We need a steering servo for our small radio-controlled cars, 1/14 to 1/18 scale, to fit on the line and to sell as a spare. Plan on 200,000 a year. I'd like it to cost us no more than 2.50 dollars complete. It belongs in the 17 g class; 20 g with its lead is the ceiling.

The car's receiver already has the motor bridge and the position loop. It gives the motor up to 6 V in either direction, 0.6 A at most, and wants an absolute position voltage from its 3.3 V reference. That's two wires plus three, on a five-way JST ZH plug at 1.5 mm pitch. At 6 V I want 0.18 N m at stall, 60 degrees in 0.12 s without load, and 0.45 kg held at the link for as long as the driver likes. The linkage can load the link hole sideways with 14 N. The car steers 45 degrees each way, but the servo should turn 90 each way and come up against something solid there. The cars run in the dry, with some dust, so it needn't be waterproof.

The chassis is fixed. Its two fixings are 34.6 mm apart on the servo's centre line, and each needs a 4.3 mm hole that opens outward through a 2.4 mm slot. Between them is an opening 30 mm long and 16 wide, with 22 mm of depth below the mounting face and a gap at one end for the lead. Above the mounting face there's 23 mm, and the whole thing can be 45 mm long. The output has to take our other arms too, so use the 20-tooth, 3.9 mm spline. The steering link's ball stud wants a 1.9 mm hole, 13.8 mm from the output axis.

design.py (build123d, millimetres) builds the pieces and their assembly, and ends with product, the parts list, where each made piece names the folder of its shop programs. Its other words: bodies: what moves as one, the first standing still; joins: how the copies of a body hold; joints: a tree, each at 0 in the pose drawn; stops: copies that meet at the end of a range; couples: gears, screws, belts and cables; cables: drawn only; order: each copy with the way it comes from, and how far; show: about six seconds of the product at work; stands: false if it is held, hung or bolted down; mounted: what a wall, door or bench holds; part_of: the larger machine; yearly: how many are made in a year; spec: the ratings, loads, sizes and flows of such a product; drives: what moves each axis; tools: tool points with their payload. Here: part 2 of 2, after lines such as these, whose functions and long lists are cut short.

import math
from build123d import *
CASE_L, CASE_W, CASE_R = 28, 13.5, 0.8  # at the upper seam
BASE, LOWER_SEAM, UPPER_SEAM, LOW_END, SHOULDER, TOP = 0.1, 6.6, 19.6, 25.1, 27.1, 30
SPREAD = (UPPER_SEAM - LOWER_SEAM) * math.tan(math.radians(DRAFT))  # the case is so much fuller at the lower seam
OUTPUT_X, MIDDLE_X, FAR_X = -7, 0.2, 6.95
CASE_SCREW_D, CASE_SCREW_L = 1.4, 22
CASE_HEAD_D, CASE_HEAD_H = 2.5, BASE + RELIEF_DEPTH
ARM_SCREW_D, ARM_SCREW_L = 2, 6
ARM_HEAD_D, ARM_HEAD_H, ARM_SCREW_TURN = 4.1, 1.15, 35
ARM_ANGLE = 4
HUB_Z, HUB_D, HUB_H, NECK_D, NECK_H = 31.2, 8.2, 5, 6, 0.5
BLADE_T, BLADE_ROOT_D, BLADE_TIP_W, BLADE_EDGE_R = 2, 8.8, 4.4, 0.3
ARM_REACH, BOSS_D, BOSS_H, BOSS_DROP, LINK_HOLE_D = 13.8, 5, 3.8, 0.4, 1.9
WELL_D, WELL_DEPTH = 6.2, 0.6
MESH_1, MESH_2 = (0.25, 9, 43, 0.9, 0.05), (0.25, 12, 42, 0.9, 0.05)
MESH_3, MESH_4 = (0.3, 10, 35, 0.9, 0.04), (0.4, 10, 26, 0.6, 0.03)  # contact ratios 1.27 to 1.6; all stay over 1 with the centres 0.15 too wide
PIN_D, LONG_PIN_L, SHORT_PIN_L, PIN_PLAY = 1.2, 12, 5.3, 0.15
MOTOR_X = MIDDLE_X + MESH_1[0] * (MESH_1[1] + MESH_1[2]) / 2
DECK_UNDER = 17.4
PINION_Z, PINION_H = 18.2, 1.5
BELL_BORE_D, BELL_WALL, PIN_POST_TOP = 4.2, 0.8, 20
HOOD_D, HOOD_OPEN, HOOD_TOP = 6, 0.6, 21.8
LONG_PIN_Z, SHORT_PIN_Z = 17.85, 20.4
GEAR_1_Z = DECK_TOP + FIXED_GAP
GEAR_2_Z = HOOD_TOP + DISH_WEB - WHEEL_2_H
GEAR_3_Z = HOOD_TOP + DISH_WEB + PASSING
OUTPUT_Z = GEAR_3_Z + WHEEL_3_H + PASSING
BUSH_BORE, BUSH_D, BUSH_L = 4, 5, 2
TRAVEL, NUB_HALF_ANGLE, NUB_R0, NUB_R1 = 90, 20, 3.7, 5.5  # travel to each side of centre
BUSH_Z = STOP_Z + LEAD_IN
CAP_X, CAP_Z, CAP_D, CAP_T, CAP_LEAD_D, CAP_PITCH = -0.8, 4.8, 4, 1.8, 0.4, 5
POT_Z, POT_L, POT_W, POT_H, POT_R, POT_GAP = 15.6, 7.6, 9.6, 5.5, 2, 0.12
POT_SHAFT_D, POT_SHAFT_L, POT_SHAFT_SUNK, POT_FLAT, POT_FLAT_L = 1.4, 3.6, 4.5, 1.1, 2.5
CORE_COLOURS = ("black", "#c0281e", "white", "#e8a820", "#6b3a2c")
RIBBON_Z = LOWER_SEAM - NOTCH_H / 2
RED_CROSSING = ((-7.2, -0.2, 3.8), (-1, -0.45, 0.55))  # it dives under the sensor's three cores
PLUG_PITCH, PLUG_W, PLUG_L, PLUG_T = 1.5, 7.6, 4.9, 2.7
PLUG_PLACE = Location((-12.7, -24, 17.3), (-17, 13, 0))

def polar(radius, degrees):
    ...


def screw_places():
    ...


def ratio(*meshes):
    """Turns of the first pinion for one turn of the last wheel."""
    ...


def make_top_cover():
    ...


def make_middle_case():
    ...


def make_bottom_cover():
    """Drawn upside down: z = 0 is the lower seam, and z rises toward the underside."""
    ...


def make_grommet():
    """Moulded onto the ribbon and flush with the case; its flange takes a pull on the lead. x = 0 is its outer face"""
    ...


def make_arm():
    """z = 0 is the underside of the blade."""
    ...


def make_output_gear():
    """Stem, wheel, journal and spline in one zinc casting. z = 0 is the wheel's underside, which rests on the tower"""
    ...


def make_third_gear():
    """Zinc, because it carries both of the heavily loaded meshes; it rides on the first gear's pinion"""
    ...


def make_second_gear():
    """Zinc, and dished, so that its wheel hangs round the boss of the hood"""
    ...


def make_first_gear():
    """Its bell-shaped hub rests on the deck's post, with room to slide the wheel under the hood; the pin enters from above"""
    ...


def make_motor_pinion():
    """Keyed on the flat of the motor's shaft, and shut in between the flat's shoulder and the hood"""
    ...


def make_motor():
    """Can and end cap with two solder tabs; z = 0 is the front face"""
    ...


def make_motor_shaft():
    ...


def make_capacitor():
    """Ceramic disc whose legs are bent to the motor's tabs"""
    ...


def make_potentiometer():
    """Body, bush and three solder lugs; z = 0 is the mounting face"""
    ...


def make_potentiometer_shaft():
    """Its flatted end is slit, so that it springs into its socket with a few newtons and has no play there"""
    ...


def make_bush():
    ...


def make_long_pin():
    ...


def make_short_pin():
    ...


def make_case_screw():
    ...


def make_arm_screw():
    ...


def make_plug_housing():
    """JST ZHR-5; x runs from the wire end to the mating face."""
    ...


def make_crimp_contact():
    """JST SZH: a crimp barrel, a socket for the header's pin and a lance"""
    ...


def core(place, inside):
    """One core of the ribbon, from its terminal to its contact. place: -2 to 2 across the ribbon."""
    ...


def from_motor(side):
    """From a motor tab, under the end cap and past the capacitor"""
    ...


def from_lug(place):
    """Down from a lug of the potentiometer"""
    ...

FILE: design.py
if __name__ == "__main__":
    case_screw, contact = make_case_screw(), make_crimp_contact()
    motor_turn = 180 + ARM_ANGLE * ratio(MESH_1, MESH_2, MESH_3, MESH_4)
    assembly = Compound(children=[
        Location() * make_middle_case(),  # Middle case-1
        Location() * make_top_cover(),  # Top cover-1
        Location((0, 0, LOWER_SEAM), (180, 0, 0)) * make_bottom_cover(),  # Bottom cover-1
        *[place * Location((0, 0, CASE_HEAD_H), (180, 0, 0)) * case_screw for place in screw_places()],  # Case screw
        Location((MOTOR_X, 0, DECK_UNDER)) * make_motor(),  # Motor-1
        Location((MOTOR_X, 0, DECK_UNDER), motor_turn) * make_motor_shaft(),  # Motor shaft-1
        Location((CAP_X, 0, CAP_Z)) * make_capacitor(),  # Capacitor-1
        Location((MOTOR_X, 0, PINION_Z), motor_turn) * make_motor_pinion(),  # Motor pinion-1
        Location((MIDDLE_X, 0, LONG_PIN_Z)) * make_long_pin(),  # Long pin-1
        Location((FAR_X, 0, SHORT_PIN_Z)) * make_short_pin(),  # Short pin-1
        Location((MIDDLE_X, 0, GEAR_1_Z), ARM_ANGLE * ratio(MESH_2, MESH_3, MESH_4)) * make_first_gear(),  # First gear-1
        Location((FAR_X, 0, GEAR_2_Z), 180 + ARM_ANGLE * ratio(MESH_3, MESH_4)) * make_second_gear(),  # Second gear-1
        Location((MIDDLE_X, 0, GEAR_3_Z), ARM_ANGLE * ratio(MESH_4)) * make_third_gear(),  # Third gear-1
        Location((OUTPUT_X, 0, OUTPUT_Z), ARM_ANGLE) * make_output_gear(),  # Output gear-1
        Location((OUTPUT_X, 0, BUSH_Z)) * make_bush(),  # Bush-1
        Location((OUTPUT_X, 0, POT_Z)) * make_potentiometer(),  # Potentiometer-1
        Location((OUTPUT_X, 0, POT_Z), ARM_ANGLE) * make_potentiometer_shaft(),  # Potentiometer shaft-1
        Location((OUTPUT_X, 0, HUB_Z + HUB_H), ARM_ANGLE) * make_arm(),  # Arm-1
        Location((OUTPUT_X, 0, HUB_Z + HUB_H + BLADE_T - WELL_DEPTH), ARM_SCREW_TURN) * make_arm_screw(),  # Arm screw-1
        Location((-CASE_L / 2 - SPREAD, 0, RIBBON_Z)) * make_grommet(),  # Grommet-1
        PLUG_PLACE * make_plug_housing(),  # Plug housing-1
        *[PLUG_PLACE * place * contact for place in GridLocations(0, PLUG_PITCH, 1, len(CORE_COLOURS))],  # Crimp contact
    ])

UP, DOWN = [0, 0, 1], [0, 0, -1]
CASE_SCREWS = [f"Case screw-{n}" for n in range(1, 5)]
CONTACTS = [f"Crimp contact-{n}" for n in range(1, 6)]
MOTOR_RPM, MOTOR_STALL, EFFICIENCY = 14000, 1.6, 0.75  # at 6 V; N mm; of the four meshes
MOTOR = f"brushed DC motor N20, 12 x 10 x 15, 1 mm D shaft, 6 V 0.5 A, {MOTOR_RPM} rpm, {MOTOR_STALL} mN m at stall"
POTENTIOMETER = f"servo potentiometer 5 kOhm linear, 270 degrees, {POT_SHAFT_D} mm flatted shaft with a slit end"
PLUG = "JST ZH plug ZHR-5, 1.5 mm pitch, 1 A, with five crimp contacts"
REDUCTION = ratio(MESH_1, MESH_2, MESH_3, MESH_4)
STALL_TORQUE = MOTOR_STALL * REDUCTION * EFFICIENCY  # N mm at the output; it bears a third of this for good
STALL_FORCE = math.ceil(STALL_TORQUE / ARM_REACH)  # N at the link hole
LINK_HOLE = list(Vector(OUTPUT_X, 0, HUB_Z + HUB_H + BOSS_H / 2) + Vector(polar(ARM_REACH, ARM_ANGLE)))

product = {
    "name": "Five-wire RC steering servo, 17 g class",
    "yearly": 200000,
    "pieces": {
        "Middle case": {"folder": "middle_case", "material": "ABS", "finish": "#1c1b21 plastic"},
        "Top cover": {"folder": "top_cover", "material": "ABS", "finish": "#1c1b21 plastic"},
        "Bottom cover": {"folder": "bottom_cover", "material": "ABS", "finish": "#1c1b21 plastic"},
        "Arm": {"folder": "arm", "material": "PA6-GF30", "finish": "#303034 plastic"},
        # The three loaded gears are die-cast to size in Zamak 5; at stall their tooth roots see 100 MPa at most, under half of its yield
        "Output gear": {"folder": "output_gear", "material": "zinc", "finish": "zinc"},
        "Third gear": {"folder": "third_gear", "material": "zinc", "finish": "zinc"},
        "Second gear": {"folder": "second_gear", "material": "zinc", "finish": "zinc"},
        "First gear": {"folder": "first_gear", "material": "acetal (POM)", "finish": "white plastic"},
        "Motor pinion": {"folder": "motor_pinion", "material": "PA6", "finish": "#e8e2cc plastic"},
        "Grommet": {"folder": "grommet", "material": "TPU", "finish": "black rubber"},
        "Motor": {"bought": MOTOR, "material": "steel", "finish": "zinc steel", "grams": 5.9},
        "Motor shaft": {"bought": MOTOR, "material": "steel", "finish": "steel", "grams": 0.1},
        "Capacitor": {"bought": "ceramic disc capacitor 100 nF 50 V", "material": "ceramic", "finish": "#c8803a plastic", "grams": 0.1},
        "Potentiometer": {"bought": POTENTIOMETER, "material": "PBT-GF30", "finish": "#2f8f4a plastic", "grams": 0.85},
        "Potentiometer shaft": {"bought": POTENTIOMETER, "material": "steel", "finish": "steel", "grams": 0.1},
        "Long pin": {"bought": f"hardened dowel pin {PIN_D} x {LONG_PIN_L}", "material": "bearing steel 100Cr6", "finish": "steel", "grams": 0.11},
        "Short pin": {"bought": f"hardened dowel pin {PIN_D} x {SHORT_PIN_L}", "material": "bearing steel 100Cr6", "finish": "steel", "grams": 0.05},
        "Bush": {"bought": f"bronze sleeve bush {BUSH_BORE} x {BUSH_D} x {BUSH_L}", "material": "phosphor bronze", "finish": "bronze", "grams": 0.12},
        "Case screw": {"bought": f"thread-forming pan head screw {CASE_SCREW_D} x {CASE_SCREW_L}, cross recess", "material": "steel", "finish": "blackened steel", "grams": 0.29,
                       "threads": [{"male": True, "d": CASE_SCREW_D, "pitch": -0.5, "from": [0, 0, 0], "to": [0, 0, -CASE_SCREW_L]}]},
        "Arm screw": {"bought": f"thread-rolling pan head screw for metal M{ARM_SCREW_D} x {ARM_SCREW_L}, cross recess", "material": "steel", "finish": "blackened steel", "grams": 0.23,
                      "threads": [{"male": True, "d": ARM_SCREW_D, "pitch": -0.4, "from": [0, 0, 0], "to": [0, 0, -ARM_SCREW_L]}]},
        "Plug housing": {"bought": PLUG, "material": "PA6", "finish": "white plastic", "grams": 0.08},
        "Crimp contact": {"bought": PLUG, "material": "phosphor bronze", "finish": "tin", "grams": 0.02},
    },
    "bodies": {
        "case": ["Middle case-1"],
        "output": ["Output gear-1", "Potentiometer shaft-1", "Arm-1", "Arm screw-1"],
        "third gear": ["Third gear-1"],
        "second gear": ["Second gear-1"],
        "first gear": ["First gear-1"],
        "rotor": ["Motor shaft-1", "Motor pinion-1"],
    },
    # Each pressed piece is also shut in by a shoulder, a cover or a screw, and a flat or spline carries any torque
    "joins": [
        ["Motor pinion-1", "Motor shaft-1", "press"],
        ["Long pin-1", "Middle case-1", "press"],
        ["Short pin-1", "Middle case-1", "press"],
        ["Bush-1", "Top cover-1", "press"],
        ["Arm-1", "Output gear-1", "press"],
        ["Motor-1", "Middle case-1", "press"],
        ["Output gear-1", "Potentiometer shaft-1", "press"],
        ["Potentiometer-1", "Middle case-1", "snap"],  # crush ribs grip it as well
        ["Capacitor-1", "Motor-1", "solder"],
    ],
    "joints": [
        {"name": "steering", "type": "hinge", "on": "case", "moves": "output", "at": [OUTPUT_X, 0, BUSH_Z], "axis": UP, "range": [-TRAVEL - ARM_ANGLE, TRAVEL - ARM_ANGLE]},
        {"name": "third gear", "type": "hinge", "on": "case", "moves": "third gear", "at": [MIDDLE_X, 0, GEAR_3_Z], "axis": UP},
        {"name": "second gear", "type": "hinge", "on": "case", "moves": "second gear", "at": [FAR_X, 0, HOOD_TOP], "axis": UP},
        {"name": "first gear", "type": "hinge", "on": "case", "moves": "first gear", "at": [MIDDLE_X, 0, PIN_POST_TOP], "axis": UP},
        {"name": "motor", "type": "hinge", "on": "case", "moves": "rotor", "at": [MOTOR_X, 0, DECK_UNDER], "axis": UP},
    ],
    "stops": [{"joint": "steering", "at": side * TRAVEL - ARM_ANGLE, "between": ["Output gear-1", "Top cover-1"]} for side in (-1, 1)],
    "couples": [
        {"follows": "third gear", "drive": "steering", "ratio": ratio(MESH_4), "between": ["Third gear-1", "Output gear-1"]},
        {"follows": "second gear", "drive": "third gear", "ratio": ratio(MESH_3), "between": ["Second gear-1", "Third gear-1"]},
        {"follows": "first gear", "drive": "second gear", "ratio": ratio(MESH_2), "between": ["First gear-1", "Second gear-1"]},
        {"follows": "motor", "drive": "first gear", "ratio": ratio(MESH_1), "between": ["Motor pinion-1", "First gear-1"]},
    ],
    "drives": [{"joint": "steering", "by": ["Motor-1", "Motor shaft-1"], "rated": round(STALL_TORQUE / 3000, 3), "peak": round(STALL_TORQUE / 1000, 3),
                "speed": round(6 * MOTOR_RPM / REDUCTION), "brake": False}],
    "tools": [{"on": "Arm-1", "at": LINK_HOLE, "payload_kg": 0.45}],
    # A five-wire servo has no board: the car's receiver holds the H-bridge, the position loop and the cut-out for a long stall, and its switch cuts the drive.
    # Motor rail: the car's H-bridge, 4.8 to 6 V either way, 0.5 A at stall; black and red cores, 28 AWG, to the motor's tabs, 100 nF across them.
    # Sensor rail: the car's 3.3 V reference, 0.7 mA; white core to one end of the track, brown core to the other, yellow core from the wiper to the car's ADC.
    "cables": [core(-2, from_motor(-1)), core(-1, [*from_motor(1), RED_CROSSING]), core(0, from_lug(-1)), core(1, from_lug(0)), core(2, from_lug(1))],
    "order": [
        {"put": ["Middle case-1"]},
        {"group": "motor", "steps": [
            {"put": ["Motor-1", "Motor shaft-1"]},
            {"put": ["Motor pinion-1"], "from": UP, "travel": 5},
            {"put": ["Capacitor-1"], "from": [-1, 0, 0], "travel": 8},
        ]},
        {"put": ["@motor"], "from": DOWN, "travel": 20},
        # Teeth, pins and journals get a synthetic grease that is safe for plastics, which isn't listed as a piece
        {"put": ["First gear-1"], "path": [[-0.45, 0, 0], [0, 0, 12]]},
        {"put": ["Long pin-1", "Short pin-1"], "from": UP, "travel": 12},
        {"put": ["Second gear-1"], "from": UP, "travel": 12},
        {"put": ["Third gear-1"], "from": UP, "travel": 10},
        {"put": ["Output gear-1"], "from": UP, "travel": 15},
        {"group": "lid", "steps": [
            {"put": ["Top cover-1"]},
            {"put": ["Bush-1"], "from": DOWN, "travel": 12},
        ]},
        {"put": ["@lid"], "from": UP, "travel": 20},
        # The output is turned to mid-travel. The potentiometer comes centred; its flat enters in view, and the lead-in turns it the last few degrees
        {"put": ["Potentiometer-1", "Potentiometer shaft-1"], "from": DOWN, "travel": 25},
        {"put": ["Grommet-1"], "from": DOWN, "travel": 10},
        {"put": ["Plug housing-1", *CONTACTS], "from": [0, -1, 0], "travel": 10},
        {"put": ["Bottom cover-1"], "from": DOWN, "travel": 15},
        {"put": CASE_SCREWS, "from": DOWN, "travel": 25},
        {"put": ["Arm-1"], "from": UP, "travel": 8},
        {"put": ["Arm screw-1"], "from": UP, "travel": 10},
    ],
    "show": [
        {"move": {"steering": 45 - ARM_ANGLE}, "seconds": 0.8},
        {"move": {"steering": -45 - ARM_ANGLE}, "seconds": 1.2},
        {"move": {"steering": TRAVEL - 10 - ARM_ANGLE}, "seconds": 1.4},
        {"move": {"steering": 10 - TRAVEL - ARM_ANGLE}, "seconds": 1.6},
        {"move": {"steering": 0}, "seconds": 1},
    ],
    "stands": False,
    "mounted": ["Top cover-1"],
    "part_of": "radio-controlled car",
    "spec": {
        "grams": 17,
        "volts": 6,
        "work": [{"drive": "motor", "by": "motor", "out": "steering", "travel": 2 * TRAVEL, "newtons": round(STALL_TORQUE), "rated": MOTOR_STALL}],
        "loads": [{"on": "Arm-1", "newtons": STALL_FORCE, "way": [0, 1, 0], "at": LINK_HOLE}],
    },
}
